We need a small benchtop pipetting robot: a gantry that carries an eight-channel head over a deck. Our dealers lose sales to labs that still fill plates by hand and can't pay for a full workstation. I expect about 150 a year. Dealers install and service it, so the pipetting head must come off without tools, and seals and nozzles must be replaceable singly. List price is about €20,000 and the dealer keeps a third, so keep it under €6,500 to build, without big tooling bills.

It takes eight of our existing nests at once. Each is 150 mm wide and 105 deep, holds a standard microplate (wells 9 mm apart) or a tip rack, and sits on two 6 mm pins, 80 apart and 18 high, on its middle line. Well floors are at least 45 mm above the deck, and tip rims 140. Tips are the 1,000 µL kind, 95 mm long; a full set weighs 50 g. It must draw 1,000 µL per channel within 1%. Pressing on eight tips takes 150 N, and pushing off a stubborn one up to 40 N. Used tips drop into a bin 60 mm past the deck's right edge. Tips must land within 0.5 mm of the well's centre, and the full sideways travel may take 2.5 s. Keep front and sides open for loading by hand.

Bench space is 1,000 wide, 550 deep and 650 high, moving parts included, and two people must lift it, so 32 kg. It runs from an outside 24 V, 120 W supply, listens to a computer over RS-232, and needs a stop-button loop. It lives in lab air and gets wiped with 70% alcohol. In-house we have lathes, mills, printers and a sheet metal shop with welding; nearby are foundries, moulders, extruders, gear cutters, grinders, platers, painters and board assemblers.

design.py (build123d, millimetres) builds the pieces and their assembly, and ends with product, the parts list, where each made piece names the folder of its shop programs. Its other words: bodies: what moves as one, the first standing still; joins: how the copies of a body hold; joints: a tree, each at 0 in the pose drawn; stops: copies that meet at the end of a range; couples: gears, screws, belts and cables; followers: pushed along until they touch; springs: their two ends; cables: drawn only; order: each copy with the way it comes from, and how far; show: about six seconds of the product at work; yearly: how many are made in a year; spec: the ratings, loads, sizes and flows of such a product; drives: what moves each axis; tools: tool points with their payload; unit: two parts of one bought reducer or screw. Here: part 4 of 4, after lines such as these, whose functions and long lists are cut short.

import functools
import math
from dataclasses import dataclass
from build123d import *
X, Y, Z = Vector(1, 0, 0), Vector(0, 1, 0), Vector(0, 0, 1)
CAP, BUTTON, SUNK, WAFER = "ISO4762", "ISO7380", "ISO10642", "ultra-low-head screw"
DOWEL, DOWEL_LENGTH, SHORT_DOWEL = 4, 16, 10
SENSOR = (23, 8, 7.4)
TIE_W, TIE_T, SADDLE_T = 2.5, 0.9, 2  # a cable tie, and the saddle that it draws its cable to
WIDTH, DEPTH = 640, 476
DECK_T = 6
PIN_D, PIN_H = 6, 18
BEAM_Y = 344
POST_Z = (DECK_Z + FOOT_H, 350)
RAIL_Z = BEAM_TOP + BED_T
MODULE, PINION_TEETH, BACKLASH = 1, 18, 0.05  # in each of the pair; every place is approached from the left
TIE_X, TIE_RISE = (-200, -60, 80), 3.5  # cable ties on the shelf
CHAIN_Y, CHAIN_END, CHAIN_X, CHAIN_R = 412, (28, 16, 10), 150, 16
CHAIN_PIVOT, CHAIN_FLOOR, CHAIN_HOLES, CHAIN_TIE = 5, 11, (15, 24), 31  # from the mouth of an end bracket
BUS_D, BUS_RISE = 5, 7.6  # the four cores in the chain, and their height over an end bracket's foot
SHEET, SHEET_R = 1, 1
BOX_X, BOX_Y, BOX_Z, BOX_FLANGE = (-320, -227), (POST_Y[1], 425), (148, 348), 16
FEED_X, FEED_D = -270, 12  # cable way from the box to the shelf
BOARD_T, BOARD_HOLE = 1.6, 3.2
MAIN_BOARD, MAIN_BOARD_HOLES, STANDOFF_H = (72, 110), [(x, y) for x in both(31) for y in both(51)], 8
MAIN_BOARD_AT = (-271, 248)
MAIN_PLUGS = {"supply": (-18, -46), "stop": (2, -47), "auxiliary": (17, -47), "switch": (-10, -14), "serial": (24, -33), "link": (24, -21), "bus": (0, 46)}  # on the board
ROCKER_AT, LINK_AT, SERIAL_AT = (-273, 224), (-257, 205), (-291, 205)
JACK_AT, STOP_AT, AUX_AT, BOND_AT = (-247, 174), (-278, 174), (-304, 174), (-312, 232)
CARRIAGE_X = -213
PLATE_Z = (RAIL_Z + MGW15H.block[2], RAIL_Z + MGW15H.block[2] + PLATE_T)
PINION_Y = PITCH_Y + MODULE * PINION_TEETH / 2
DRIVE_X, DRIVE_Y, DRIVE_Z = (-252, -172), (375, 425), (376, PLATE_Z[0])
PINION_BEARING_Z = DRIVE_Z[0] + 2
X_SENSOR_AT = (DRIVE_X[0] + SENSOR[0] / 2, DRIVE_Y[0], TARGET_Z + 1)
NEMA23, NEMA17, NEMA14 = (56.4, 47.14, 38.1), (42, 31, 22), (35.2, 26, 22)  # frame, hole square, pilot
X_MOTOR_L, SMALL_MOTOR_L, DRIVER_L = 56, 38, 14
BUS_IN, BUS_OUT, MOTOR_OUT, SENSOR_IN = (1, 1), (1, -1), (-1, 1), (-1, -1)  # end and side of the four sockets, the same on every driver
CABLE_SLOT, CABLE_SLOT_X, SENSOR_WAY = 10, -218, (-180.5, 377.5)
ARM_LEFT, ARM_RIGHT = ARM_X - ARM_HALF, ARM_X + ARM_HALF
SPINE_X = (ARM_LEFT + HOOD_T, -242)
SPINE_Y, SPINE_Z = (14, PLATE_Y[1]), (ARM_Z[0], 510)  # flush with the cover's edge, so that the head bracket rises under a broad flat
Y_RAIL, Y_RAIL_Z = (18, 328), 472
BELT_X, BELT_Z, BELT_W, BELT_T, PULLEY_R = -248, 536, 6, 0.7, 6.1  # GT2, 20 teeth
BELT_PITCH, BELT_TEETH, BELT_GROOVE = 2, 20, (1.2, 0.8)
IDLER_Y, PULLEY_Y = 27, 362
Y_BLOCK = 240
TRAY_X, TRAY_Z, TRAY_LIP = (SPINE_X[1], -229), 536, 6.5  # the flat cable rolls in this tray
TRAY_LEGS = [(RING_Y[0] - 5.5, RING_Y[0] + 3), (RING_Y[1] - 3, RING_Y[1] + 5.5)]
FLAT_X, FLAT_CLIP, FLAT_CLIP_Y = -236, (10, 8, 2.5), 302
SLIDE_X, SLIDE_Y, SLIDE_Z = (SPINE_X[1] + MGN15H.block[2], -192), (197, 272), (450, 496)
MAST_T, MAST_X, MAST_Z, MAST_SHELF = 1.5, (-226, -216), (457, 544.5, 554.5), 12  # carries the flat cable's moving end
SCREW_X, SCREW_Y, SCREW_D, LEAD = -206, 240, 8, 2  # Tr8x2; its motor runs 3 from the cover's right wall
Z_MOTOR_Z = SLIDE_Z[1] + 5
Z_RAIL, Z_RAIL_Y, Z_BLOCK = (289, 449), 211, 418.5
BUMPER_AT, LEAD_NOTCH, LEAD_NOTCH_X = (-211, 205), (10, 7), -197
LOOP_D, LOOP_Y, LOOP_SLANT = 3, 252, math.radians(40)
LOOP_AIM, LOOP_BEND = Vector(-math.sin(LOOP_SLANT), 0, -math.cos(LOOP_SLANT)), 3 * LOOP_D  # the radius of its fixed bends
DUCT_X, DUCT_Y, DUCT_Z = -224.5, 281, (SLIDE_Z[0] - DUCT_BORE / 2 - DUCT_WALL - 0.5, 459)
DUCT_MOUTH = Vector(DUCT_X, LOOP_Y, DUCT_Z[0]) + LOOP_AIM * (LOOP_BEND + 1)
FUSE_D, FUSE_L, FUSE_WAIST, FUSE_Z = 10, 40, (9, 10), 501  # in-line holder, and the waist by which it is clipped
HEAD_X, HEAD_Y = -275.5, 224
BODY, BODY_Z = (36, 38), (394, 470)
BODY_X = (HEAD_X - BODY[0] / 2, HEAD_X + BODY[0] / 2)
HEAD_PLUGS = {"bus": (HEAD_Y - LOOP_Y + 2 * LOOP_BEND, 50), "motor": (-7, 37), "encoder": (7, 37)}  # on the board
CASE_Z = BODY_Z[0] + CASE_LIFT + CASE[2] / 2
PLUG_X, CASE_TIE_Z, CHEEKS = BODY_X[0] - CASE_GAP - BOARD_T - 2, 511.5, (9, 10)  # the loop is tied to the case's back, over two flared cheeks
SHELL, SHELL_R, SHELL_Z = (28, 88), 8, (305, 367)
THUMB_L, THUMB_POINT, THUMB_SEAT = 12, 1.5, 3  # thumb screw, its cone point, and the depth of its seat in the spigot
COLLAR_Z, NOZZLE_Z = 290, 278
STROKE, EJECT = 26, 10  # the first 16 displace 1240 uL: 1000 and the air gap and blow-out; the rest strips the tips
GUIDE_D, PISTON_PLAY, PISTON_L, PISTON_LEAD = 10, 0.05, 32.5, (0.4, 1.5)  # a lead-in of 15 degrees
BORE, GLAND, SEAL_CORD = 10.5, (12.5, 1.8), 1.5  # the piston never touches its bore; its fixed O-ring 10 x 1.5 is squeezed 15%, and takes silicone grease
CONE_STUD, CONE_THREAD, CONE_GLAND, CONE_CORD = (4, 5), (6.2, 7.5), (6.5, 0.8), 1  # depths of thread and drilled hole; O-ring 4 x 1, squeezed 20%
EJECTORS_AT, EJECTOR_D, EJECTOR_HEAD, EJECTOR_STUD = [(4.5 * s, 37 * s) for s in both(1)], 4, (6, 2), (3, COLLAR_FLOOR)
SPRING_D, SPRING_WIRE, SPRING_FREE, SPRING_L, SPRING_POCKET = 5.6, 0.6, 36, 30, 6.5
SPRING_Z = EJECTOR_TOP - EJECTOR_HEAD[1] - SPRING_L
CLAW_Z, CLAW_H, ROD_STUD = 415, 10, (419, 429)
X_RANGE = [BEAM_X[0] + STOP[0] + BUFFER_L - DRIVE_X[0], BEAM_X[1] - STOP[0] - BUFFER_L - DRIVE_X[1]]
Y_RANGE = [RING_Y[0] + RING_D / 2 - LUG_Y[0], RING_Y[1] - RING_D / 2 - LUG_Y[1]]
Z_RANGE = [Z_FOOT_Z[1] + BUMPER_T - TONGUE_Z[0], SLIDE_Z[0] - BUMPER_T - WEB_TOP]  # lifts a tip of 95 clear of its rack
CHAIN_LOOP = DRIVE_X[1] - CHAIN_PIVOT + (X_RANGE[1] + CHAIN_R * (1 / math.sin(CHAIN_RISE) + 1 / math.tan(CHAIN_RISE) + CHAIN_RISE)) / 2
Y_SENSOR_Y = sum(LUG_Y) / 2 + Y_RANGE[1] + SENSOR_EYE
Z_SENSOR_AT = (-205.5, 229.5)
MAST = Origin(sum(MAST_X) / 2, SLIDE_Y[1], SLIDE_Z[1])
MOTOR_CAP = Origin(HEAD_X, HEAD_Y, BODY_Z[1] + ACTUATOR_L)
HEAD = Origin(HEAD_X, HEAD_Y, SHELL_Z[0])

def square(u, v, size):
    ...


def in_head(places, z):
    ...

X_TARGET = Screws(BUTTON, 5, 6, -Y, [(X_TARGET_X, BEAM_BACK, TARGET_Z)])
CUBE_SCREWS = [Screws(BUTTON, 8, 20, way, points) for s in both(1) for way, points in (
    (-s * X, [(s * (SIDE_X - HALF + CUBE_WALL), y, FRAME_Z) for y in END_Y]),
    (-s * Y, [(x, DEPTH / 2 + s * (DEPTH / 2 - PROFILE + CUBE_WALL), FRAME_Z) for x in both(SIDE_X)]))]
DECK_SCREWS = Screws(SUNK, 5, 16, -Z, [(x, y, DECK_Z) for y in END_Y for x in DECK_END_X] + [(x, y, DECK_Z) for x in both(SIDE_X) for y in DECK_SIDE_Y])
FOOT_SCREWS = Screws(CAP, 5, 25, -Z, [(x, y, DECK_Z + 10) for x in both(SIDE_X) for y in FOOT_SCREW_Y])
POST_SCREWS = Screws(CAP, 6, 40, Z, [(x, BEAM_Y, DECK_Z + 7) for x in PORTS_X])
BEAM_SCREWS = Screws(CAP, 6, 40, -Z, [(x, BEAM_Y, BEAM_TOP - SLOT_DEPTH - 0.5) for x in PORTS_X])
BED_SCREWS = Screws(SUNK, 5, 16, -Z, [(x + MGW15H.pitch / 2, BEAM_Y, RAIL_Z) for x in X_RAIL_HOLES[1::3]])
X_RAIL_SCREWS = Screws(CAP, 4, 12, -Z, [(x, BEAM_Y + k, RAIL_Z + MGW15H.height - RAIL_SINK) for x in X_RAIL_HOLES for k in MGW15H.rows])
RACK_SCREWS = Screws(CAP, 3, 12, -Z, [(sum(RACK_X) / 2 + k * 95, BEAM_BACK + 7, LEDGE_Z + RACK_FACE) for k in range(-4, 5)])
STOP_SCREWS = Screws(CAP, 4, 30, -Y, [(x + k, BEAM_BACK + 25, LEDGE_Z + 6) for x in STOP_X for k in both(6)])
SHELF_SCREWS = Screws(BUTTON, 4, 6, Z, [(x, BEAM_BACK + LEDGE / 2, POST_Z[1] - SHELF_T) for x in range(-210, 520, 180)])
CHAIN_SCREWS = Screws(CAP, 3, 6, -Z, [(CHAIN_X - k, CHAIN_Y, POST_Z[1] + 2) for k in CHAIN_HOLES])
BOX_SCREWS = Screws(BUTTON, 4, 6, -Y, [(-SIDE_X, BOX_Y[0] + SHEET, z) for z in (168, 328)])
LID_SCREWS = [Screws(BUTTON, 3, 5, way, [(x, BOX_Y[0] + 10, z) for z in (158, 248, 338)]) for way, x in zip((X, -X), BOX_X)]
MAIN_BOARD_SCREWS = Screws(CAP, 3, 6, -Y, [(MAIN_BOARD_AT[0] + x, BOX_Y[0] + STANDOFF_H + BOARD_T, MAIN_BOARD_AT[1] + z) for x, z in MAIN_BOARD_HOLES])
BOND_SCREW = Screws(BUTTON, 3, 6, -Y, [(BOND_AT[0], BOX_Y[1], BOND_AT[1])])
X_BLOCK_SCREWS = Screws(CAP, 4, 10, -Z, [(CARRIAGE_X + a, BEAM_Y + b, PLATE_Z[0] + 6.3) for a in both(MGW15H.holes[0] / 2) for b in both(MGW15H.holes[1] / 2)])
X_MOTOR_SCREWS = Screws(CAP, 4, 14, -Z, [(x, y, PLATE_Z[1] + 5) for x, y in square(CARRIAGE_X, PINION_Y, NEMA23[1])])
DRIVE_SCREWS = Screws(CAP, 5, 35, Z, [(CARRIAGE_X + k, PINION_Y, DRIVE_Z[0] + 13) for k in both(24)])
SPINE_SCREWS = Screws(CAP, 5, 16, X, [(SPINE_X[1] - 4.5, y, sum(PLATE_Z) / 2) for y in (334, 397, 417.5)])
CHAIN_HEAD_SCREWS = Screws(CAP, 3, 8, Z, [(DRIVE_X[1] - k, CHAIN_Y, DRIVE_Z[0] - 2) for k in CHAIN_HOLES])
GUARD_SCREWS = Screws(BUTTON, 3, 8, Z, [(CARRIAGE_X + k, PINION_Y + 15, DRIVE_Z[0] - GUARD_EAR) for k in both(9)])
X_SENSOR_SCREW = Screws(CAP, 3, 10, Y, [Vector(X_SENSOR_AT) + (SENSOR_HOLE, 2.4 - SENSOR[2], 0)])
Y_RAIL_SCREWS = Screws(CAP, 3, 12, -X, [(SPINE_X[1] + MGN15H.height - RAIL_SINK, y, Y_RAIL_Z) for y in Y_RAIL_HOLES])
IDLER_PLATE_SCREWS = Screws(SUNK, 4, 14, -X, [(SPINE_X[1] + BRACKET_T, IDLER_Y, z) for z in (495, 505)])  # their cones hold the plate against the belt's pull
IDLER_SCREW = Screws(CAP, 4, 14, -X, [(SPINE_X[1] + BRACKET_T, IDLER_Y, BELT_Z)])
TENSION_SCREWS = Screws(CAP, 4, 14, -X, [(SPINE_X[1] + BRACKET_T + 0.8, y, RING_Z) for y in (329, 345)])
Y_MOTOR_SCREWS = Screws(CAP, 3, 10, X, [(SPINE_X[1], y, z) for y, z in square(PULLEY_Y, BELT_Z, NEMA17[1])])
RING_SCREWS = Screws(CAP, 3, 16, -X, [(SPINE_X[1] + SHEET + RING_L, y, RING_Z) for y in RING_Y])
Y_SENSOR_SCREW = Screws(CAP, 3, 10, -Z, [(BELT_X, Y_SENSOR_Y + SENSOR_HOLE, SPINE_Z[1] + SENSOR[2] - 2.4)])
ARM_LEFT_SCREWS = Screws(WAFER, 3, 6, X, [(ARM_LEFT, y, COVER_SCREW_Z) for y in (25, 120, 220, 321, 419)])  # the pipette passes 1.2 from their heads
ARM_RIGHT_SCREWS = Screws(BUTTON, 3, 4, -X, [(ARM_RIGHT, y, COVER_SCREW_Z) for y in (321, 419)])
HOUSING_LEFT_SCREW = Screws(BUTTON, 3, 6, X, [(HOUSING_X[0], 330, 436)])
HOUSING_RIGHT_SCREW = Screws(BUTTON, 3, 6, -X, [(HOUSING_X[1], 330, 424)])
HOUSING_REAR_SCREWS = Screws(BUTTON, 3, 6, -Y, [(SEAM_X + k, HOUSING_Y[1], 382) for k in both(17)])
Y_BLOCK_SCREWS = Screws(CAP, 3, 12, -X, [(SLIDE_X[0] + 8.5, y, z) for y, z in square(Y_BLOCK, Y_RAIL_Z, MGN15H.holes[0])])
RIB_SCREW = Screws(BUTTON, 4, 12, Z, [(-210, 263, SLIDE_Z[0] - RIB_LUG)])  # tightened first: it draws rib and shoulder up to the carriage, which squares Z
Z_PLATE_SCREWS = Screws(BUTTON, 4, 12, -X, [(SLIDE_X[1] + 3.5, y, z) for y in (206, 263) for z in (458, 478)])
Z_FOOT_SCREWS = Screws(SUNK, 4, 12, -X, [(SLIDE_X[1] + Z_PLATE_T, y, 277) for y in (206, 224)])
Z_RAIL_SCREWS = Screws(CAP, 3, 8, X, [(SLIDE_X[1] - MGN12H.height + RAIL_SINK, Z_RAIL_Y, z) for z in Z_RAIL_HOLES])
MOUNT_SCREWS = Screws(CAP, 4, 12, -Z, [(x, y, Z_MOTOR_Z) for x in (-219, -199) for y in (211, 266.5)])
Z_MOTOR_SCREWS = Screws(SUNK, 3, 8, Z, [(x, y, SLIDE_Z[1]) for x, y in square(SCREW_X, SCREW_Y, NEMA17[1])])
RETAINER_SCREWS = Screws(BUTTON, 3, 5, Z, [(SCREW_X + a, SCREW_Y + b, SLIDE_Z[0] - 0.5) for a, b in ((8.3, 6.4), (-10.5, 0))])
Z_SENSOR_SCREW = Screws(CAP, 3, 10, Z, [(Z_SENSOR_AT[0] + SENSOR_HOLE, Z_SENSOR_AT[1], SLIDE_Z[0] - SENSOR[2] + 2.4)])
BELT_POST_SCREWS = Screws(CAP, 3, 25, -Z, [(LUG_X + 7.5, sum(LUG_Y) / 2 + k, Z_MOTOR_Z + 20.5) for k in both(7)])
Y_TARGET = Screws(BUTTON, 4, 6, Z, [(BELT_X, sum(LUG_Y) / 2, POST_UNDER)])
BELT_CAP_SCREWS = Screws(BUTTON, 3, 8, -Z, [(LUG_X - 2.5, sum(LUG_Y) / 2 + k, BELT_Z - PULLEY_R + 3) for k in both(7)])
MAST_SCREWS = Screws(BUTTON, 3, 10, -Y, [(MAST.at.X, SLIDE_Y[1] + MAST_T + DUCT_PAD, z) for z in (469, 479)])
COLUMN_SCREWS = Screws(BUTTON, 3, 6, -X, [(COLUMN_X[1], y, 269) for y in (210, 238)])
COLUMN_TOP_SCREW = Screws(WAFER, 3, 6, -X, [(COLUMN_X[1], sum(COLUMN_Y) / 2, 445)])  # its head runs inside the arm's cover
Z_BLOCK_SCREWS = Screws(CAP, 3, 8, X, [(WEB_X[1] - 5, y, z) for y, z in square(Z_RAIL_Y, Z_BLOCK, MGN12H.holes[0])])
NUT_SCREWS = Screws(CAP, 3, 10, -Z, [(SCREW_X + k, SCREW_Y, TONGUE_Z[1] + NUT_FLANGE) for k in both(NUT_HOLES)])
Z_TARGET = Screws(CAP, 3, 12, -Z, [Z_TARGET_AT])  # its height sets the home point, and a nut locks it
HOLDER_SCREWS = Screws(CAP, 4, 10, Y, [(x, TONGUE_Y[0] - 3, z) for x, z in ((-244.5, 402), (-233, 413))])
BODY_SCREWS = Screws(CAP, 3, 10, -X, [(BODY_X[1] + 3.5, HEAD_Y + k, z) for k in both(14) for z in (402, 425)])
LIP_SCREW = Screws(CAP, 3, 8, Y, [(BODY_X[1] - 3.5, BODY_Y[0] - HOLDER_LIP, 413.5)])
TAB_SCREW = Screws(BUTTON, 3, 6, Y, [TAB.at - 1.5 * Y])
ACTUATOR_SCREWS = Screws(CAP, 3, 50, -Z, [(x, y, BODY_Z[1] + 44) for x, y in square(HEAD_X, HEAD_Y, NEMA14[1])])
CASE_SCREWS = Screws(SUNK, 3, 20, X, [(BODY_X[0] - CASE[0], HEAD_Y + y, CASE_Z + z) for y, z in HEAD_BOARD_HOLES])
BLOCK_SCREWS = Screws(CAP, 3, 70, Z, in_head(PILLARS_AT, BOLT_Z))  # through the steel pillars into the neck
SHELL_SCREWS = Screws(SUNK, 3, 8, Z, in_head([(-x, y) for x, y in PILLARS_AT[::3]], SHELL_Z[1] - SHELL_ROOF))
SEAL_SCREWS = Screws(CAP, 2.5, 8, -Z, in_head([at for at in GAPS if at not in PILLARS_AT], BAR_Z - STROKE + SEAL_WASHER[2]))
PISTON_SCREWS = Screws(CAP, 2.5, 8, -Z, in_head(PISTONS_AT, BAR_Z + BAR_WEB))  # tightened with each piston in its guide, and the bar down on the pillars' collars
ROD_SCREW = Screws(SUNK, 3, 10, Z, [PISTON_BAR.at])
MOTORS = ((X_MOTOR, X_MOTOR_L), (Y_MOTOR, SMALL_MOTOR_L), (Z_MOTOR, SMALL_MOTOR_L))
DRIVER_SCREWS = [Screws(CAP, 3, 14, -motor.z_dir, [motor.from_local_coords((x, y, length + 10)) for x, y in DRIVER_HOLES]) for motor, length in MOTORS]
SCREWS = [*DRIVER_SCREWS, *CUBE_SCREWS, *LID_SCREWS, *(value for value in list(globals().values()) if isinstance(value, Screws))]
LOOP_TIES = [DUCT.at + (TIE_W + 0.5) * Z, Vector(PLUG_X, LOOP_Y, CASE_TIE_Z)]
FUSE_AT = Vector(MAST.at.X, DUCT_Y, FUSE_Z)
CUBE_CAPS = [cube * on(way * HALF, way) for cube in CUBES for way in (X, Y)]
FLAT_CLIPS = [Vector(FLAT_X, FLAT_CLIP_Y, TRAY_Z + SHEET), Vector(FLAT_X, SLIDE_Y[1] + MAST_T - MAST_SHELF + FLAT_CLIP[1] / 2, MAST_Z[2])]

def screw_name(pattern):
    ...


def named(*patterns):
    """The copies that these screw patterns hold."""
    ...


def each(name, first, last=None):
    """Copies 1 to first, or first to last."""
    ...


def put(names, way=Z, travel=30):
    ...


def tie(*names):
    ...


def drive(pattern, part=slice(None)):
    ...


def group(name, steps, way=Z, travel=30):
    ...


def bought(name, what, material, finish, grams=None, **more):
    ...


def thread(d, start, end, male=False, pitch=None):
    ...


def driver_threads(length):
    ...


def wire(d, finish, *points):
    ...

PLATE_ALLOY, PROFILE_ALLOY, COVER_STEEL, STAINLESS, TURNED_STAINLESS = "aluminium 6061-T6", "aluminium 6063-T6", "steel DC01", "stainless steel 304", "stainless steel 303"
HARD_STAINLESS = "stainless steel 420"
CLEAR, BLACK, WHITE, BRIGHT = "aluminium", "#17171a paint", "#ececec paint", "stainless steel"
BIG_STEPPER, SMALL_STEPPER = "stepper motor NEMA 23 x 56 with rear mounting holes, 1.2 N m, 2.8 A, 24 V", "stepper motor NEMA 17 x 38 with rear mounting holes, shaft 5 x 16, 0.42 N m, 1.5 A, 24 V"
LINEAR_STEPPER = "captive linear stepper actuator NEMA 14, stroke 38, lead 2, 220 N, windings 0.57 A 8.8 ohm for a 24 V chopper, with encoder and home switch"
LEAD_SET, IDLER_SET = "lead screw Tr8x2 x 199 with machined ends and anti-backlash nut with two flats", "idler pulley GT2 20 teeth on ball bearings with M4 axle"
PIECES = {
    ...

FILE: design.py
    **bought("Auxiliary socket", "M8 panel socket, 3 poles", "brass C360", "brass", 7, threads=[thread(8, (0, 0, 0), (0, 0, -8), True, 1)]),
    **bought("X motor", BIG_STEPPER, "mild steel S235", "#1c1c1e paint", 560, threads=driver_threads(X_MOTOR_L)), **bought("X rotor", BIG_STEPPER, "steel C45", "steel", 160),
    **bought("Small motor", SMALL_STEPPER, "mild steel S235", "#1c1c1e paint", 220, threads=[*driver_threads(SMALL_MOTOR_L), *(thread(3, (x, y, 0), (x, y, 5)) for x, y in square(0, 0, NEMA17[1]))]),
    **bought("Small rotor", SMALL_STEPPER, "steel C45", "steel", 65),
    **bought("Driver", "closed-loop stepper driver with encoder, RS-485, 24 V 3 A", "aluminium A380", "#3a3f47 paint", 45),
    **bought("Home sensor", "inductive proximity switch 8 x 7.4 x 23, face sensing, range 2.5, 24 V", "ABS", "#d8b21c plastic", 4),
    **bought("Z home sensor", "inductive proximity switch 8 x 7.4 x 23, end sensing, range 2.5, 24 V", "ABS", "#d8b21c plastic", 4),
    **bought("X coupling", "backlash-free jaw coupling 20 x 30 with clamp hubs, bores 8 and 6.35, 3 N m", PLATE_ALLOY, CLEAR), **bought("Z coupling", "flexible clamp coupling 16 x 20, bores 4 and 5, 0.5 N m", PLATE_ALLOY, CLEAR),
    **bought("Pulley", "timing pulley GT2 20 teeth, bore 5", PLATE_ALLOY, CLEAR, threads=[thread(3, (0, 6.5, 7), (0, 2.5, 7))]),
    **bought("Idler", IDLER_SET, PLATE_ALLOY, CLEAR), **bought("Idler axle", IDLER_SET, "steel C45", "steel", threads=[thread(4, (0, 0, SPINE_X[1] - BELT_X), (0, 0, -4.5))]),
    **bought("Belt", "timing belt GT2 6 x 710, closed", "rubber CR", "black rubber"),
    **bought("Lead screw", LEAD_SET, STAINLESS, BRIGHT, threads=[thread(5, (0, 0, 9), (0, 0, 18), True)]), **bought("Lead nut", LEAD_SET, "phosphor bronze", "brass"),
    **bought("Actuator", LINEAR_STEPPER, "mild steel S235", "#17171a paint", 190),
    **bought("Actuator rod", LINEAR_STEPPER, STAINLESS, BRIGHT, 14, threads=[thread(4, (0, 0, ROD_STUD[1] - BODY_Z[1]), (0, 0, ROD_STUD[0] - BODY_Z[1]), True)]),
    **bought("Board spacer", "nylon spacer 6 x 3.2 x 2.5", "PA6", "white plastic"),
    **bought("Thumb screw", f"knurled thumb screw M4x{THUMB_L} with cone point", STAINLESS, BRIGHT, threads=[thread(4, (0, 0, 0), (0, 0, THUMB_POINT - THUMB_L), True)]),
    **bought("Rod bush", "oiled sintered bush ISO 2795 8 x 11 x 20", "sintered bronze", "brass"),
    **{name: {"bought": size} for name, size in {
        "Dowel": f"ISO2338 {DOWEL}x{DOWEL_LENGTH}", "Short dowel": f"ISO2338 {DOWEL}x{SHORT_DOWEL}",
        "Rocker switch": "SWITCH rocker", "Power jack": "JACK 5.5x2.1", "Panel nut M8": "ISO4035 M8x1", "Panel nut M12": "ISO4035 M12x1", "Locknut": "ISO7040 M5", "Claw nut": "ISO4035 M4", "Target nut": "ISO4032 M3", "Bond nut": "ISO4032 M3",
        "Pinion bearing outer": "BEARING 688", "Pinion bearing inner": "BEARING 688", "Screw bearing outer": "BEARING 625", "Screw bearing inner": "BEARING 625",
        "Washer M2.5": "ISO7089 M2.5", "Washer M3": "ISO7089 M3", "Washer M4": "ISO7089 M4", "Set screw": "ISO4026 M3x4", "Bumper": "FOOT 10x3", "Piston seal": f"ORING {GUIDE_D}x{SEAL_CORD}", "Cone seal": f"ORING {CONE_STUD[0]}x{CONE_CORD}"}.items()},
    "Locating pin": {"bought": f"ISO2338 {PIN_D}x{DECK_T + PIN_H}", "material": TURNED_STAINLESS, "finish": BRIGHT},
    "Clinch nut": {"bought": "CLINCH M3", "material": HARD_STAINLESS, "finish": BRIGHT},  # nuts and standoffs of the hardened kind, made for stainless sheet
    "Standoff": {"bought": f"STANDOFF M3x{STANDOFF_H}", "material": HARD_STAINLESS, "finish": BRIGHT},
    **{screw_name(s): {"bought": s.size, "finish": BRIGHT} for s in SCREWS if s.norm != WAFER},
    **bought(screw_name(ARM_LEFT_SCREWS), ARM_LEFT_SCREWS.size, STAINLESS, BRIGHT, threads=[thread(ARM_LEFT_SCREWS.d, (0, 0, 0), (0, 0, -ARM_LEFT_SCREWS.length), True)]),
}

BODIES = {
    "frame": ["Deck-1"],
    "arm": ["X block-1", "Carriage plate-1", "Drive block-1", "Pinion guard-1", *each("Dowel", 4), *each("Pinion bearing outer", 2), "X motor-1", *each("Driver", 2), *each("Home sensor", 2), "Chain end-2", "Chain tie-2", "Spine-1", "Y rail-1", "Y motor plate-1",
            *each("Short dowel", 2), "Cable tray-1", "Flat clip-1",
            *each("Washer M4", 2), "Small motor-1", "Idler plate-1", "Idler axle-1", "Belt-1", *each("Stop ring", 2), "Left housing-1", "Right housing-1", *each("Clinch nut", 9, 10), "Arm cover-1", "Arm side-1", "Arm nose-1", "Arm tail-1", *each("Cover plug", 2),
            *named(X_BLOCK_SCREWS, X_MOTOR_SCREWS, DRIVE_SCREWS, SPINE_SCREWS, CHAIN_HEAD_SCREWS, GUARD_SCREWS, X_SENSOR_SCREW, Y_RAIL_SCREWS, IDLER_PLATE_SCREWS, IDLER_SCREW, TENSION_SCREWS, Y_MOTOR_SCREWS, RING_SCREWS, Y_SENSOR_SCREW,
                   ARM_LEFT_SCREWS, ARM_RIGHT_SCREWS, HOUSING_LEFT_SCREW, HOUSING_RIGHT_SCREW, HOUSING_REAR_SCREWS, *DRIVER_SCREWS[:2])],
    "pinion": ["Pinion-1", *each("Pinion bearing inner", 2), "X coupling-1", "X rotor-1"],
    "pulley": ["Pulley-1", "Small rotor-1", "Set screw-1"],
    "idler": ["Idler-1"],
    "column": ["Y block-1", "Y carriage-1", "Z motor plate-1", "Belt post-1", "Belt cap-1", *each("Screw bearing outer", 3), *each("Washer M3", 2), "Small motor-2", "Driver-3", "Z home sensor-1", "Z plate-1", "Z rail-1", "Z foot-1",
               *each("Bumper", 2), "Column cover-1", "Column side-1", "Cable mast-1", "Flat clip-2", "Loop duct-1", "Fuse holder-1", "Loop tie-1",
               *named(Y_BLOCK_SCREWS, RIB_SCREW, Z_PLATE_SCREWS, MAST_SCREWS, Z_FOOT_SCREWS, Z_RAIL_SCREWS, MOUNT_SCREWS, Z_MOTOR_SCREWS, RETAINER_SCREWS, Z_SENSOR_SCREW, BELT_POST_SCREWS, Y_TARGET, BELT_CAP_SCREWS, COLUMN_SCREWS, COLUMN_TOP_SCREW, DRIVER_SCREWS[2])],
    "screw": ["Lead screw-1", *each("Screw bearing inner", 3), "Locknut-1", "Z coupling-1", "Small rotor-2"],
    "pipette": ["Z block-1", "Z carriage-1", "Lead nut-1", "Target nut-1", "Head bracket-1", "Bracket plate-1", "Drive body-1", "Actuator-1", "Motor cap-1", *each("Board spacer", 4), "Head board-1", "Board case-1", "Loop tie-2", "Thumb screw-1",
                "Short dowel-3", "Head neck-1", "Rod bush-1", "Head shell-1", *each("Pillar", 4), "Cylinder block-1", *each("Piston seal", 8), "Seal plate-1", *each("Washer M2.5", 4), *each("Cone seal", 8), *each("Tip cone", 8),
                *named(Z_BLOCK_SCREWS, NUT_SCREWS, Z_TARGET, HOLDER_SCREWS, BODY_SCREWS, LIP_SCREW, TAB_SCREW, ACTUATOR_SCREWS, CASE_SCREWS, BLOCK_SCREWS, SHELL_SCREWS, SEAL_SCREWS)],
    "plunger": ["Actuator rod-1", "Claw nut-1", "Plunger claw-1", "Push rod-1", "Piston bar-1", *each("Piston", 8), *named(ROD_SCREW, PISTON_SCREWS)],  # the hammer has 0.1 of play in the claw, the same for all channels, which the controller takes up
    "ejector": ["Ejector collar-1", *each("Ejector rod", 2), *each("Ejector spring", 2)],
}

JOINS = [
    *([f"Cube cap-{k + 1}", f"Corner cube-{k // 2 + 1}", "press"] for k in range(8)),
    *([f"Foot pad-{k + 1}", f"Side rail-{k // 2 + 1}", "glue"] for k in range(4)),
    *([cap, "Beam-1", "press"] for cap in each("Beam cap", 2)),
    *([pin, "Deck-1", "press"] for pin in each("Locating pin", 16)),
    *([mount, "Chain shelf-1", "glue"] for mount in each("Shelf tie", 3)),
    *([strap, seat, "tie"] for strap, seat in zip(each("Chain tie", 2) + each("Loop tie", 2), [*each("Chain end", 2), "Loop duct-1", "Board case-1"])), ["Fuse holder-1", "Loop duct-1", "snap"],
    *([nut, sheet, "press"] for nut, sheet in zip(each("Clinch nut", 10), ["Chain shelf-1"] * 2 + ["Box tray-1"] * 6 + ["Right housing-1"] * 2)),
    *([standoff, "Box tray-1", "press"] for standoff in each("Standoff", 4)),
    ["Grommet-1", "Box tray-1", "snap"], ["Rocker switch-1", "Box lid-1", "snap"], ["Link socket-1", "Box lid-1", "snap"],
    *([dowel, "Carriage plate-1", "press"] for dowel in each("Dowel", 4)), *([dowel, "Beam-1", "press"] for dowel in each("Dowel", 5, 6)),
    *([dowel, "Spine-1", "press"] for dowel in each("Short dowel", 2)), ["Short dowel-3", "Drive body-1", "press"],
    *([bearing, "Drive block-1", "press"] for bearing in each("Pinion bearing outer", 2)),
    *([bearing, "Pinion-1", "press"] for bearing in each("Pinion bearing inner", 2)),
    ["X coupling-1", "Pinion-1", "clamp"], ["X coupling-1", "X rotor-1", "clamp"], ["Z coupling-1", "Lead screw-1", "clamp"], ["Z coupling-1", "Small rotor-2", "clamp"],
    ["Screw bearing inner-3", "Lead screw-1", "press"],
    ["Arm side-1", "Arm cover-1", "weld"], *([end, wall, "weld"] for end in ("Arm nose-1", "Arm tail-1") for wall in ("Arm cover-1", "Arm side-1")),  # TIG, on a jig that holds the walls apart, dressed flush before painting
    ["Column side-1", "Column cover-1", "weld"],
    ["Cover plug-1", "Arm side-1", "snap"], ["Cover plug-2", "Arm cover-1", "snap"],
    ["Bumper-1", "Y carriage-1", "glue"], ["Bumper-2", "Z foot-1", "glue"],
    ["Flat clip-1", "Cable tray-1", "glue"], ["Flat clip-2", "Cable mast-1", "glue"],
    ["Rod bush-1", "Head neck-1", "press"],
]


def rail_side(k):
    """A side rail with its nuts and its two corner cubes."""
    return [put(f"Side rail-{k + 1}"), put(each("Slot nut", 7 + 5 * k, 11 + 5 * k), -Y, DEPTH), put(f"Corner cube-{2 * k + 1}", -Y), put(f"Corner cube-{2 * k + 2}", Y),
            drive(CUBE_SCREWS[1], slice(k, k + 1)), drive(CUBE_SCREWS[3], slice(k, k + 1))]


def bearing(name, k, way):
    return put([f"{name} bearing outer-{k}", f"{name} bearing inner-{k}"], way, 45)


ORDER = [
    *group("base", [*rail_side(0), put(each("Long rail", 2), X), drive(CUBE_SCREWS[0]), put(each("Slot nut", 6), X, WIDTH), *group("right side", rail_side(1), X), drive(CUBE_SCREWS[2]),
                    *(put(f"Cube cap-{k + 1}", Plane(at).z_dir, 10) for k, at in enumerate(CUBE_CAPS)), put(each("Foot pad", 4), -Z, 10)]),
    *group("deck", [put("Deck-1"), put(each("Locating pin", 16), Z, 10)]), drive(DECK_SCREWS),
    *(step for k in range(2) for step in group(("left post", "right post")[k], [put(f"Post foot-{k + 1}"), put(f"Post-{k + 1}"), drive(POST_SCREWS, slice(2 * k, 2 * k + 2))])), drive(FOOT_SCREWS),
    *group("beam", [put("Beam-1"), put(each("Dowel", 5, 6), Z, 10)]), drive(BEAM_SCREWS), put("Beam cap-1", -X, 10), put("Beam cap-2", X, 10),
    put("Rack-1", Y), drive(RACK_SCREWS), put("Rail bed-1"), drive(BED_SCREWS), put("X rail-1"), drive(X_RAIL_SCREWS), put("X block-1", -X, 150),
    *group("left stop", [put("End block-1"), put("Buffer-1", X, 12)], Y), *group("right stop", [put("End block-2"), put("Buffer-2", -X, 12)], Y), drive(STOP_SCREWS), drive(X_TARGET),
    *group("shelf", [put("Chain shelf-1"), put(each("Clinch nut", 2), -Z, 5), put("Chain end-1"), drive(CHAIN_SCREWS), put(each("Shelf tie", 3))], -Z), drive(SHELF_SCREWS),
    *group("tray", [put("Box tray-1"), put(each("Clinch nut", 3, 5), X, 5), put(each("Clinch nut", 6, 8), -X, 5), put(each("Standoff", 4), -Y, 10), put("Grommet-1", Z, 5)], -Z, 20), drive(BOX_SCREWS),
    put("Interface board-1", Y, 70), drive(MAIN_BOARD_SCREWS),
    *group("lid", [put("Box lid-1"), put(["Rocker switch-1", "Link socket-1", "Power jack-1", "Stop socket-1", "Auxiliary socket-1"], Y), put([*each("Panel nut M8", 2), "Panel nut M12-1"], -Y, 16),
                   put("Serial socket-1", -Y, 10), put(each("Jack post", 2), Y, 7), drive(BOND_SCREW), put("Bond nut-1", -Y, 8)], Y, 70), *map(drive, LID_SCREWS), put("Stop plug-1", Y, 10),

    {"group": "carriage", "steps": [
        put("Carriage plate-1"), put(each("Dowel", 2), -Z, 10), put(each("Dowel", 3, 4), -X, 10),
        *group("pinion drive", [put("Drive block-1"), bearing("Pinion", 1, Z), bearing("Pinion", 2, Z), put("Pinion-1", -Z, 45), put("X coupling-1"), put("Home sensor-1", -Y, 10), drive(X_SENSOR_SCREW),
                                put("Pinion guard-1", -Z, 15), drive(GUARD_SCREWS), put("Chain end-2", -Z, 10), drive(CHAIN_HEAD_SCREWS)], -Z, 12), drive(DRIVE_SCREWS),
        *group("spine", [put("Spine-1"), put(each("Short dowel", 2), X, 10)], -X, 12), drive(SPINE_SCREWS)]}, {"put": ["@carriage"], "path": [[0, 8, 0], [0, 0, 60]]}, drive(X_BLOCK_SCREWS),
    put(["X motor-1", "X rotor-1"]), drive(X_MOTOR_SCREWS), put("Driver-1"), drive(DRIVER_SCREWS[0]),
    put("Y rail-1", X), drive(Y_RAIL_SCREWS), put("Y block-1", -Y, 260), put("Home sensor-2"), drive(Y_SENSOR_SCREW),
    *group("y drive", [put(["Small motor-1", "Small rotor-1"]), put("Driver-2", X), drive(DRIVER_SCREWS[1]), put("Pulley-1", -X, 20), put("Set screw-1", -Z, 6), put("Y motor plate-1", -X), drive(Y_MOTOR_SCREWS)]),
    put(each("Washer M4", 2), X, 5), drive(TENSION_SCREWS),
    *group("idler", [put("Idler plate-1"), put(["Idler axle-1", "Idler-1"], -X), drive(IDLER_SCREW)]), drive(IDLER_PLATE_SCREWS),

    *group("y slide", [put("Y carriage-1"), bearing("Screw", 1, -Z), bearing("Screw", 2, -Z), put(each("Washer M3", 2), -Z, 5), drive(RETAINER_SCREWS), put("Z home sensor-1", -Z, 10), drive(Z_SENSOR_SCREW), put("Bumper-1", -Z, 5)], X, 50),
    drive(Y_BLOCK_SCREWS),
    *group("z slide", [put("Z plate-1"), put("Z rail-1", -X), drive(Z_RAIL_SCREWS), put("Z block-1", Z, 60),
                       *group("z carriage", [put("Z carriage-1"), put(["Lead screw-1", "Lead nut-1"], Z, 150), drive(NUT_SCREWS), put("Target nut-1", Z, 5), drive(Z_TARGET)], -X), drive(Z_BLOCK_SCREWS),
                       *group("z foot", [put("Z foot-1"), bearing("Screw", 3, Z), put("Bumper-2", Z, 5)], -Z, 12), drive(Z_FOOT_SCREWS)], -Z, 50), drive(RIB_SCREW), drive(Z_PLATE_SCREWS),
    put("Locknut-1", Z, 40), put("Z coupling-1"),
    *group("z drive", [put("Z motor plate-1"), put(["Small motor-2", "Small rotor-2"]), drive(Z_MOTOR_SCREWS), put("Driver-3"), drive(DRIVER_SCREWS[2])]), drive(MOUNT_SCREWS),
    *group("belt post", [put("Belt post-1"), drive(Y_TARGET)]), drive(BELT_POST_SCREWS),
    {"put": ["Belt-1"], "in_place": "wound"},  # slipped over both wheels from the left, and tensioned by the motor plate's slots
    {"put": ["Belt cap-1"], "path": [[0, 0, 2], [-30, 0, 0]]}, drive(BELT_CAP_SCREWS),
    *group("cable tray", [put("Cable tray-1"), put("Flat clip-1", Z, 5)], Z, 60), put(each("Stop ring", 2), X), drive(RING_SCREWS),
    *group("cable mast", [put("Cable mast-1"), put("Flat clip-2", Z, 5)], Y, 15), put("Loop duct-1", Y, 25), drive(MAST_SCREWS), put("Fuse holder-1", Y, 12),
    *group("column cover", [put("Column cover-1"), put("Column side-1", -X)], -Z, 190), drive(COLUMN_SCREWS), drive(COLUMN_TOP_SCREW),

    tie(*each("Chain tie", 2), "Loop tie-1"), put("Left housing-1", -X, 50), *group("right half", [put("Right housing-1"), put(each("Clinch nut", 9, 10), -X, 5)], X, 50),
    drive(HOUSING_LEFT_SCREW), drive(HOUSING_RIGHT_SCREW), drive(HOUSING_REAR_SCREWS),
    *group("hood", [put("Arm cover-1"), put("Arm side-1", -X), put("Arm nose-1", -Y), put("Arm tail-1", Y)], Z, 125), drive(ARM_LEFT_SCREWS), drive(ARM_RIGHT_SCREWS), put("Cover plug-1", -X, 5), put("Cover plug-2", X, 5),

    *group("pipette drive", [put("Drive body-1"), put("Short dowel-3", X, 12), *group("actuator", [put(["Actuator-1", "Actuator rod-1"]), put("Claw nut-1", -Z, 10), put("Plunger claw-1", -Z, 8)], Z, 60), put("Motor cap-1"), drive(ACTUATOR_SCREWS),
                             put(each("Board spacer", 4), -X, 5), put("Head board-1", -X, 5), put("Board case-1", -X, 15), drive(CASE_SCREWS),
                             put("Head bracket-1", X), drive(BODY_SCREWS), drive(LIP_SCREW), put("Bracket plate-1", -Y, 5), drive(TAB_SCREW)], -Y), drive(HOLDER_SCREWS), tie("Loop tie-2"),
    {"group": "head", "steps": [
        put("Cylinder block-1"), put(each("Cone seal", 8), -Z, 5), put(each("Tip cone", 8), -Z, 8),
        put(each("Piston seal", 8), Z, 5), put("Seal plate-1", Z, 8), put(each("Pillar", 4), Z, 8), put(each("Washer M2.5", 4), Z, 5), drive(SEAL_SCREWS),
        put("Ejector collar-1", -Z), put(each("Ejector spring", 2), Z, 35), put(each("Ejector rod", 2), Z, 60),
        *(put(piston, Z, 10) for piston in each("Piston", 8)),
        *group("bar", [put("Piston bar-1"), put("Push rod-1", Z, 6), drive(ROD_SCREW)], Z, 15), drive(PISTON_SCREWS),
        *group("cover", [put("Head neck-1"), put("Rod bush-1", -Z, 25), put("Head shell-1", -Z), drive(SHELL_SCREWS)], Z, 120), drive(BLOCK_SCREWS)]},
    {**put("@head", -Z), "turn": {"at": list(HEAD.at), "axis": [0, 0, 1], "angle": 90}},  # it enters only crosswise, with the pin in its notch, and turns into the claw as far as the groove goes
    put("Thumb screw-1", Y, 18),
]


def board_plug(name):
    u, v = MAIN_PLUGS[name]
    return Vector(MAIN_BOARD_AT[0] - u, BOX_Y[0] + STANDOFF_H + BOARD_T + 2, MAIN_BOARD_AT[1] + v)


def panel_lead(at, depth, name, finish):
    """From a socket of the lid to the board, with a loop that lets the lid be laid aside."""
    (x, z), y, plug = at, BOX_Y[1] - depth, board_plug(name)
    side, lane, top = math.copysign(1, plug.X - x), plug.Y + 17, max(z + 56, plug.Z + 50)
    return wire(2.5, finish, ("frame", (x, y, z), -Y), ("frame", (x, y - 11, z + 11), Z), ("frame", (x, y - 11, top), Z), ("frame", (x + 11 * side, (y - 11 + lane) / 2, top + 11), side * X),
                ("frame", (x + 22 * side, lane, top), -Z), ("frame", (plug.X, lane, plug.Z + 10), -Z), ("frame", plug + 7 * Y, -Y), ("frame", plug, -Y))


def head_plug(name):
    u, v = HEAD_PLUGS[name]
    return Vector(PLUG_X, HEAD_Y - u, CASE_Z + v)


def actuator_lead(name, side):
    """From a plug of the head board through its notch into the motor cap."""
    notch = Vector(BODY_X[0], HEAD_Y + 2 * side, MOTOR_CAP.at.Z + 5)
    return wire(1.2, GREY, ("pipette", head_plug(name), Z), ("pipette", (PLUG_X, notch.Y, notch.Z - 4), Z), ("pipette", notch - 2 * X, X), ("pipette", (HEAD_X - NEMA14[2] / 2, notch.Y, notch.Z), X))


def socket(k, which):
    """The floor of one of the four sockets of driver k."""
    (motor, length), (u, v) = MOTORS[k], which
    return motor.from_local_coords((u * (NEMA17[0] / 2 - 6), v * 6.5, length + 8))


def motor_lead(body, k, frame):
    """From a driver's motor socket round to its motor's case."""
    motor, length = MOTORS[k]
    at = lambda out, up: motor.from_local_coords((-frame / 2 - out, MOTOR_OUT[1] * 6.5, length + up))
    return wire(2.5, GREY, (body, socket(k, MOTOR_OUT), -motor.x_dir), (body, at(0, 8), -motor.x_dir), (body, at(8, 0), -motor.z_dir), (body, at(0, -8), motor.x_dir))


DARK, GREY, SENSOR_LEAD = "black rubber", "#8a8d92 plastic", "#26262a plastic"
SHELF_RUN, CHAIN_RUN = POST_Z[1] + CHAIN_END[2] / 2, DRIVE_Z[0] - CHAIN_END[2] / 2
FLAT_ENDS = [at + FLAT_CLIP[2] / 2 * Z for at in FLAT_CLIPS]
FLAT_LOOP, TRAY_RUN, FLAT_TURN = 140, TRAY_Z + SHEET + 0.5, PULLEY_Y - NEMA17[0] / 2 - 2
FLAT_R, OVER_DRIVER = (FLAT_ENDS[1].Z - TRAY_RUN) / 2, Z_MOTOR_Z + SMALL_MOTOR_L + DRIVER_L + 2
BEHIND_SLIDE, UNDER_SLIDE = SLIDE_Y[1] + 3.5, SLIDE_Z[0] - 4.5
X_SENSOR_END, Y_SENSOR_END = Vector(X_SENSOR_AT) + (SENSOR[0] / 2, -SENSOR[2] / 2, 0), Vector(BELT_X, Y_SENSOR_Y + SENSOR[0] / 2, SPINE_Z[1] + SENSOR[2] / 2)
BESIDE_DRIVER, OVER_CASE = (ARM_RIGHT - 6.5, socket(1, BUS_IN).Z - 24), LOOP_TIES[1] + (TIE_W + 1) * Z

# Supply: 24 V 5 A from the outside unit enters at the 5 A jack and passes the 5 A fuse on the interface board and the rocker switch; its 0 V is bonded to the frame.
# The stop loop (the M12 plug, or a stop button in its place) holds both relay K1 and transistor Q1, which in series feed the motor rail: 24 V, 4 A at most with all four motors running.
# K1 closes without load, and Q1 then raises the rail slowly. The controller reads the rail behind each, and after a stop keeps K1 open until the computer resets it. A converter gives it 5 V 0.1 A, and its RS-232 and RS-485 chips too.
# The bus (24 V, 0 V, and A and B twisted as a pair) has 120 ohm at each end, and idles at 0.25 V by the bias on the interface board.
# It runs through the chain as four single chain-rated cores of 0.5 mm2, 2 across, tied at both of its ends, to the X driver (2.8 A in its motor) and on to the Y driver (1.5 A),
# and by the rolling flat cable (8 x 0.14 mm2, 8 wide: three cores each for 24 V and 0 V, which bear the supply's 5 A) to the Z driver (1.5 A).
# From there a 1 A fuse guards the hanging loop (4 x AWG 26 for continuous flexing, 3 across, as the JST GH plug takes) and the head board, which draws 0.6 A at most.
# That board's driver runs the plunger (0.57 A), and its 5 V regulator feeds the actuator's encoder and home switch. Each board's controller is programmed through its six pads.
# No two plugs of a board are alike: VH with 3 ways for supply and bond, 2 for the switch and 4 for the bus; XH with 2 for stop, 3 serial, 4 auxiliary and 5 link; GH with 4 for the loop, 5 encoder and 6 motor.
# Each of the three drivers reads the encoder that is built into it, and takes its motor's lead and its home sensor's lead. There are no brakes: the Z screw locks itself.
# Z has its full current for seating tips and for backing off them. Only in the top 19 of its rise, where the head bracket is less than 25 under the arm,
# does its driver slow to 10 mm/s and hold 0.06 N m: weight and drag take 0.025, and the rest is 40 N. On a stall there it backs down 25.
CABLES = [
    panel_lead(JACK_AT, 13, "supply", "red plastic"), panel_lead(ROCKER_AT, 17, "switch", "red plastic"), panel_lead(STOP_AT, 14, "stop", "yellow plastic"),
    panel_lead(AUX_AT, 14, "auxiliary", GREY), panel_lead(SERIAL_AT, 10.5, "serial", GREY), panel_lead(LINK_AT, 22, "link", GREY),
    wire(2, "green plastic", ("frame", board_plug("supply") - 4 * X, Y), ("frame", board_plug("supply") + (-14, 14, -22), -X - Z), ("frame", Vector(BOX_SCREWS.points[0]) + 2.2 * Y, -Y)),  # the bond; its ring terminals are left out
    wire(2, "green plastic", ("frame", Vector(BOX_SCREWS.points[1]) + 2.2 * Y, Y), ("frame", (BOND_AT[0], BOX_Y[0] + 22, 300), -Z), ("frame", (BOND_AT[0], BOX_Y[0] + 22, BOND_AT[1] + 15), -Z),
         ("frame", Vector(BOND_SCREW.points[0]) - BOND_SCREW.length * Y, Y)),  # and on to the lid
    # Box to shelf, chain, and up the back of the carriage
    wire(BUS_D, DARK, ("frame", board_plug("bus"), Y), ("frame", (FEED_X, CHAIN_Y, BOX_Z[1] - 12), Z), ("frame", (FEED_X, CHAIN_Y, BOX_Z[1] - 4), Z), ("frame", (FEED_X + 17, CHAIN_Y, POST_Z[1] + 11), X),
         *(("frame", (x, CHAIN_Y, POST_Z[1] + TIE_RISE), X) for x in TIE_X), *(("frame", (x, CHAIN_Y, POST_Z[1] + BUS_RISE), X) for x in (CHAIN_X - CHAIN_TIE - 4, CHAIN_X))),
    wire(10, "black plastic", ("frame", (CHAIN_X, CHAIN_Y, SHELF_RUN), X), ("frame", (CHAIN_LOOP, CHAIN_Y, SHELF_RUN), X), ("frame", (CHAIN_LOOP + CHAIN_R, CHAIN_Y, SHELF_RUN + CHAIN_R), Z),
         ("frame", (CHAIN_LOOP + 2, CHAIN_Y, SHELF_RUN + 2 * CHAIN_R), Z / 7 - X), ("arm", (DRIVE_X[1] - CHAIN_PIVOT, CHAIN_Y, CHAIN_RUN), -Z / 5 - X)),
    wire(BUS_D, DARK, *(("arm", (x, CHAIN_Y, DRIVE_Z[0] - BUS_RISE), -X) for x in (DRIVE_X[1], DRIVE_X[1] - CHAIN_TIE - TIE_W / 2)), ("arm", (CABLE_SLOT_X, 420, DRIVE_Z[0] + 7), Z), ("arm", (CABLE_SLOT_X, 420, PLATE_Z[1] + 12), Z),
         ("arm", (CABLE_SLOT_X - 1, 422, PLATE_Z[1] + X_MOTOR_L - 9), Z), ("arm", socket(0, BUS_IN) + 4 * Y, -Y), ("arm", socket(0, BUS_IN), -Y)),
    # Carriage and arm
    motor_lead("arm", 0, NEMA23[0]), motor_lead("arm", 1, NEMA17[0]),
    wire(4, DARK, ("arm", socket(0, BUS_OUT), Y), ("arm", socket(0, BUS_OUT) + 6 * Y, Y), ("arm", (-197, 419.5, 507.5), X + 0.8 * Z), ("arm", (BESIDE_DRIVER[0], 407, 515), -Y),
         *(("arm", (BESIDE_DRIVER[0], y, BESIDE_DRIVER[1]), -Y) for y in (375, 344)), ("arm", socket(1, BUS_IN) + (1.5, -15, -12), Z), ("arm", socket(1, BUS_IN) - 3 * Y, Y), ("arm", socket(1, BUS_IN), Y)),
    wire(2, SENSOR_LEAD, ("arm", X_SENSOR_END, X), ("arm", X_SENSOR_END + 34 * X, X), ("arm", (*SENSOR_WAY, DRIVE_Z[1] - 14), Z), ("arm", (*SENSOR_WAY, PLATE_Z[1]), Z), ("arm", (SENSOR_WAY[0], 362, PLATE_Z[1] + 14), -Y),
         ("arm", (-200, 350, 478), Z), ("arm", socket(0, SENSOR_IN) - 8 * Y, Y), ("arm", socket(0, SENSOR_IN), Y)),
    wire(2, SENSOR_LEAD, ("arm", Y_SENSOR_END, Y), ("arm", Y_SENSOR_END + 66 * Y, Y), ("arm", (-234, 392, 522), X), ("arm", (-200, 392, 540), X), ("arm", socket(1, SENSOR_IN) + 6 * Y, -Y), ("arm", socket(1, SENSOR_IN), -Y)),
    # The flat cable lies in its tray and rolls over to the mast, with a clip at each end; it is drawn by its thickness, and its loop does not roll
    wire(1, "#c8c8c0 plastic", ("arm", socket(1, BUS_OUT), -Y), ("arm", socket(1, BUS_OUT) - 4 * Y, -Y), ("arm", (-197, FLAT_TURN, BELT_Z + 5), -X), ("arm", (TRAY_X[1] + 3, FLAT_TURN, FLAT_ENDS[0].Z), -X),
         ("arm", (FLAT_X, TRAY_LEGS[1][1], FLAT_ENDS[0].Z), -Y), ("arm", FLAT_ENDS[0] - FLAT_CLIP[1] * Y, -Y), ("arm", (FLAT_X, FLAT_CLIP_Y - 40, TRAY_RUN), -Y),
         ("arm", (FLAT_X, FLAT_LOOP, TRAY_RUN), -Y), ("arm", (FLAT_X, FLAT_LOOP - FLAT_R, TRAY_RUN + FLAT_R), Z), ("arm", (FLAT_X, FLAT_LOOP, FLAT_ENDS[1].Z), Y),
         ("column", FLAT_ENDS[1] - FLAT_CLIP[1] * Y, Y), ("column", FLAT_ENDS[1] + FLAT_CLIP[1] * Y, Y), ("column", (MAST.at.X, SLIDE_Y[1] + 9, MAST_Z[2] - 3), X), ("column", socket(2, BUS_IN) + 16 * Y, -Y), ("column", socket(2, BUS_IN), -Y)),
    # Column and pipette
    motor_lead("column", 2, NEMA17[0]),
    wire(2, SENSOR_LEAD, ("column", (LEAD_NOTCH_X, Z_SENSOR_AT[1] + SENSOR[1] / 2, UNDER_SLIDE), Y), ("column", (LEAD_NOTCH_X, BEHIND_SLIDE - 7, UNDER_SLIDE), Y), ("column", (LEAD_NOTCH_X, BEHIND_SLIDE, UNDER_SLIDE + 7), Z),
         ("column", (LEAD_NOTCH_X, BEHIND_SLIDE, OVER_DRIVER - 8), Z), ("column", (LEAD_NOTCH_X, BEHIND_SLIDE - 8, OVER_DRIVER), -Y), ("column", socket(2, SENSOR_IN) + (10, -7, 8), -Y),
         ("column", socket(2, SENSOR_IN) + (5, -14, 4), -X - 0.8 * Z), ("column", socket(2, SENSOR_IN) - 7 * Y, Y), ("column", socket(2, SENSOR_IN), Y)),
    # Only the 24 V core goes through the fuse; the other three, which pass beside its holder, are drawn with it
    wire(LOOP_D, DARK, ("column", socket(2, BUS_OUT), Y), ("column", socket(2, BUS_OUT) + 7 * Y, Y), ("column", FUSE_AT + (11, -3, 39), Y / 2 - X - Z), ("column", FUSE_AT + FUSE_L / 2 * Z, -Z)),
    # Between the duct's mouth and the case's cheeks 128 of cable hangs free, and bends to no less than 7.5 diameters over the whole of Z; its drawn curve does not keep that length as Z moves
    wire(LOOP_D, DARK, ("column", FUSE_AT - FUSE_L / 2 * Z, -Z), ("column", LOOP_TIES[0] + (TIE_W + 1) * Z, -Z), ("column", (DUCT_X, DUCT_Y, DUCT_Z[0] + LOOP_BEND), -Z),
         *(("column", (DUCT_X, y, DUCT_Z[0]), -Y) for y in (DUCT_Y - LOOP_BEND, LOOP_Y + LOOP_BEND)), ("column", DUCT_MOUTH - LOOP_AIM, LOOP_AIM), ("column", DUCT_MOUTH + 3 * LOOP_AIM, LOOP_AIM),
         ("pipette", LOOP_TIES[1] - 25 * Z, Z), ("pipette", OVER_CASE, Z), ("pipette", OVER_CASE + LOOP_BEND * (Z - Y), -Y), ("pipette", OVER_CASE - 2 * LOOP_BEND * Y, -Z), ("pipette", head_plug("bus"), -Z)),
    actuator_lead("motor", 1), actuator_lead("encoder", -1),
]

X_FORCE, Y_FORCE = 0.7 / (MODULE * PINION_TEETH / 2000), 0.25 / (BELT_TEETH * BELT_PITCH / (2000 * math.pi))  # running torque over pitch radius
product = {
    "name": "Benchtop gantry liquid handler",
    "yearly": 150,
    "pieces": PIECES,
    "bodies": BODIES,
    "joins": JOINS,
    "joints": [
        {"name": "x", "type": "slide", "on": "frame", "moves": "arm", "at": [CARRIAGE_X, BEAM_Y, RAIL_Z + 7], "axis": [1, 0, 0], "range": X_RANGE},
        {"name": "y", "type": "slide", "on": "arm", "moves": "column", "at": [SPINE_X[1] + 7.5, Y_BLOCK, Y_RAIL_Z], "axis": [0, 1, 0], "range": Y_RANGE},
        {"name": "z", "type": "slide", "on": "column", "moves": "pipette", "at": [SLIDE_X[1] - 5.5, Z_RAIL_Y, Z_BLOCK], "axis": [0, 0, 1], "range": Z_RANGE},
        {"name": "plunger", "type": "slide", "on": "pipette", "moves": "plunger", "at": [HEAD_X, HEAD_Y, BODY_Z[1]], "axis": [0, 0, 1], "range": [-STROKE, 0]},
        {"name": "ejector", "type": "slide", "on": "pipette", "moves": "ejector", "at": [HEAD_X, HEAD_Y, SHELL_Z[0]], "axis": [0, 0, 1], "range": [-EJECT, 0]},
        {"name": "pinion", "type": "hinge", "on": "arm", "moves": "pinion", "at": [CARRIAGE_X, PINION_Y, PINION_BEARING_Z], "axis": [0, 0, 1]},
        {"name": "pulley", "type": "hinge", "on": "arm", "moves": "pulley", "at": [BELT_X, PULLEY_Y, BELT_Z], "axis": [1, 0, 0]},
        {"name": "idler", "type": "hinge", "on": "arm", "moves": "idler", "at": [BELT_X, IDLER_Y, BELT_Z], "axis": [1, 0, 0]},
        {"name": "screw", "type": "hinge", "on": "column", "moves": "screw", "at": [SCREW_X, SCREW_Y, SLIDE_Z[0]], "axis": [0, 0, 1]},
    ],
    "stops": [
        {"joint": "x", "at": X_RANGE[0], "between": ["Drive block-1", "Buffer-1"]}, {"joint": "x", "at": X_RANGE[1], "between": ["Drive block-1", "Buffer-2"]},
        {"joint": "y", "at": Y_RANGE[0], "between": ["Z motor plate-1", "Stop ring-1"]}, {"joint": "y", "at": Y_RANGE[1], "between": ["Z motor plate-1", "Stop ring-2"]},
        {"joint": "z", "at": Z_RANGE[0], "between": ["Z carriage-1", "Bumper-2"]}, {"joint": "z", "at": Z_RANGE[1], "between": ["Z carriage-1", "Bumper-1"]},
        {"joint": "plunger", "at": -STROKE, "between": ["Piston bar-1", "Seal plate-1"]}, {"joint": "plunger", "at": 0, "between": ["Piston bar-1", "Head shell-1"]},
        {"joint": "ejector", "at": 0, "between": ["Ejector collar-1", "Head shell-1"]},
    ],
    "couples": [
        {"follows": "pinion", "drive": "x", "ratio": -360 / (math.pi * MODULE * PINION_TEETH), "between": ["Pinion-1", "Rack-1"]},
        {"follows": "pulley", "drive": "y", "ratio": 360 / (BELT_TEETH * BELT_PITCH), "between": ["Pulley-1", "Belt cap-1"], "belt": "Belt-1"},
        {"follows": "idler", "drive": "pulley", "between": ["Idler-1", "Pulley-1"], "belt": "Belt-1"},
        {"follows": "screw", "drive": "z", "ratio": -360 / LEAD, "between": ["Lead screw-1", "Lead nut-1"], "unit": True},
    ],
    "followers": [{"joint": "ejector", "between": ["Ejector rod-1", "Piston bar-1"], "toward": 1}],
    "springs": [{"copy": f"Ejector spring-{k + 1}", "from": ["pipette", [x, y, z]], "to": ["ejector", [x, y, z + SPRING_L]]} for k, (x, y, z) in enumerate(in_head(EJECTORS_AT, SPRING_Z))],
    "drives": [
        {"joint": "x", "by": ["X motor-1", "X rotor-1"], "rated": round(X_FORCE), "peak": 120, "speed": 400},
        {"joint": "y", "by": ["Small motor-1", "Small rotor-1"], "rated": round(Y_FORCE), "peak": 60, "speed": 300},
        {"joint": "z", "by": ["Small motor-2", "Small rotor-2"], "rated": 200, "peak": 350, "speed": 50},  # 0.18 and 0.31 N m at 36% efficiency, at seating speed; about 130 N at full speed
        {"joint": "plunger", "by": ["Actuator-1", "Actuator rod-1"], "rated": 150, "peak": 220, "speed": 25},  # at ejecting speed and full current; the seals drag with about 35 N, and the ejector's springs take 15
    ],
    # Nests, racks and tips stand loose on the deck's pins, and are left out
    "tools": [{"on": "Cylinder block-1", "at": [HEAD_X, HEAD_Y, NOZZLE_Z], "payload_kg": 0.05}],
    "cables": CABLES,
    "order": ORDER,
    "show": [
        {"move": {"x": 35, "y": -107}, "seconds": 0.6}, {"move": {"z": -100}, "seconds": 0.6}, {"move": {"z": 2, "plunger": -13}, "seconds": 0.6},
        {"move": {"x": 195, "y": 7}, "seconds": 0.6}, {"move": {"z": -40}, "seconds": 0.4}, {"move": {"plunger": 0}, "seconds": 0.5}, {"move": {"z": 0}, "seconds": 0.4},
        {"move": {"x": 515, "y": -150}, "seconds": 0.9}, {"move": {"z": -40, "plunger": EJECT - STROKE}, "seconds": 0.6},
        {"move": {"x": 650, "y": -40, "z": 0}, "seconds": 0.6}, {"move": {"plunger": -STROKE}, "seconds": 0.5}, {"move": {"x": 0, "y": 0, "plunger": 0}, "seconds": 1.6},
    ],
    "spec": {"grams": 29000, "size": [None, None, 559], "volts": 24, "watts": 120,
             "loads": [{"on": "Cylinder block-1", "newtons": 150, "way": [0, 0, 1]}],  # seating eight tips
             "work": [{"drive": "plunger", "by": "motor", "out": "ejector", "travel": EJECT, "newtons": 80, "rated": 150}]},  # stripping them: the collar meets them in pairs, and this is the worst
}
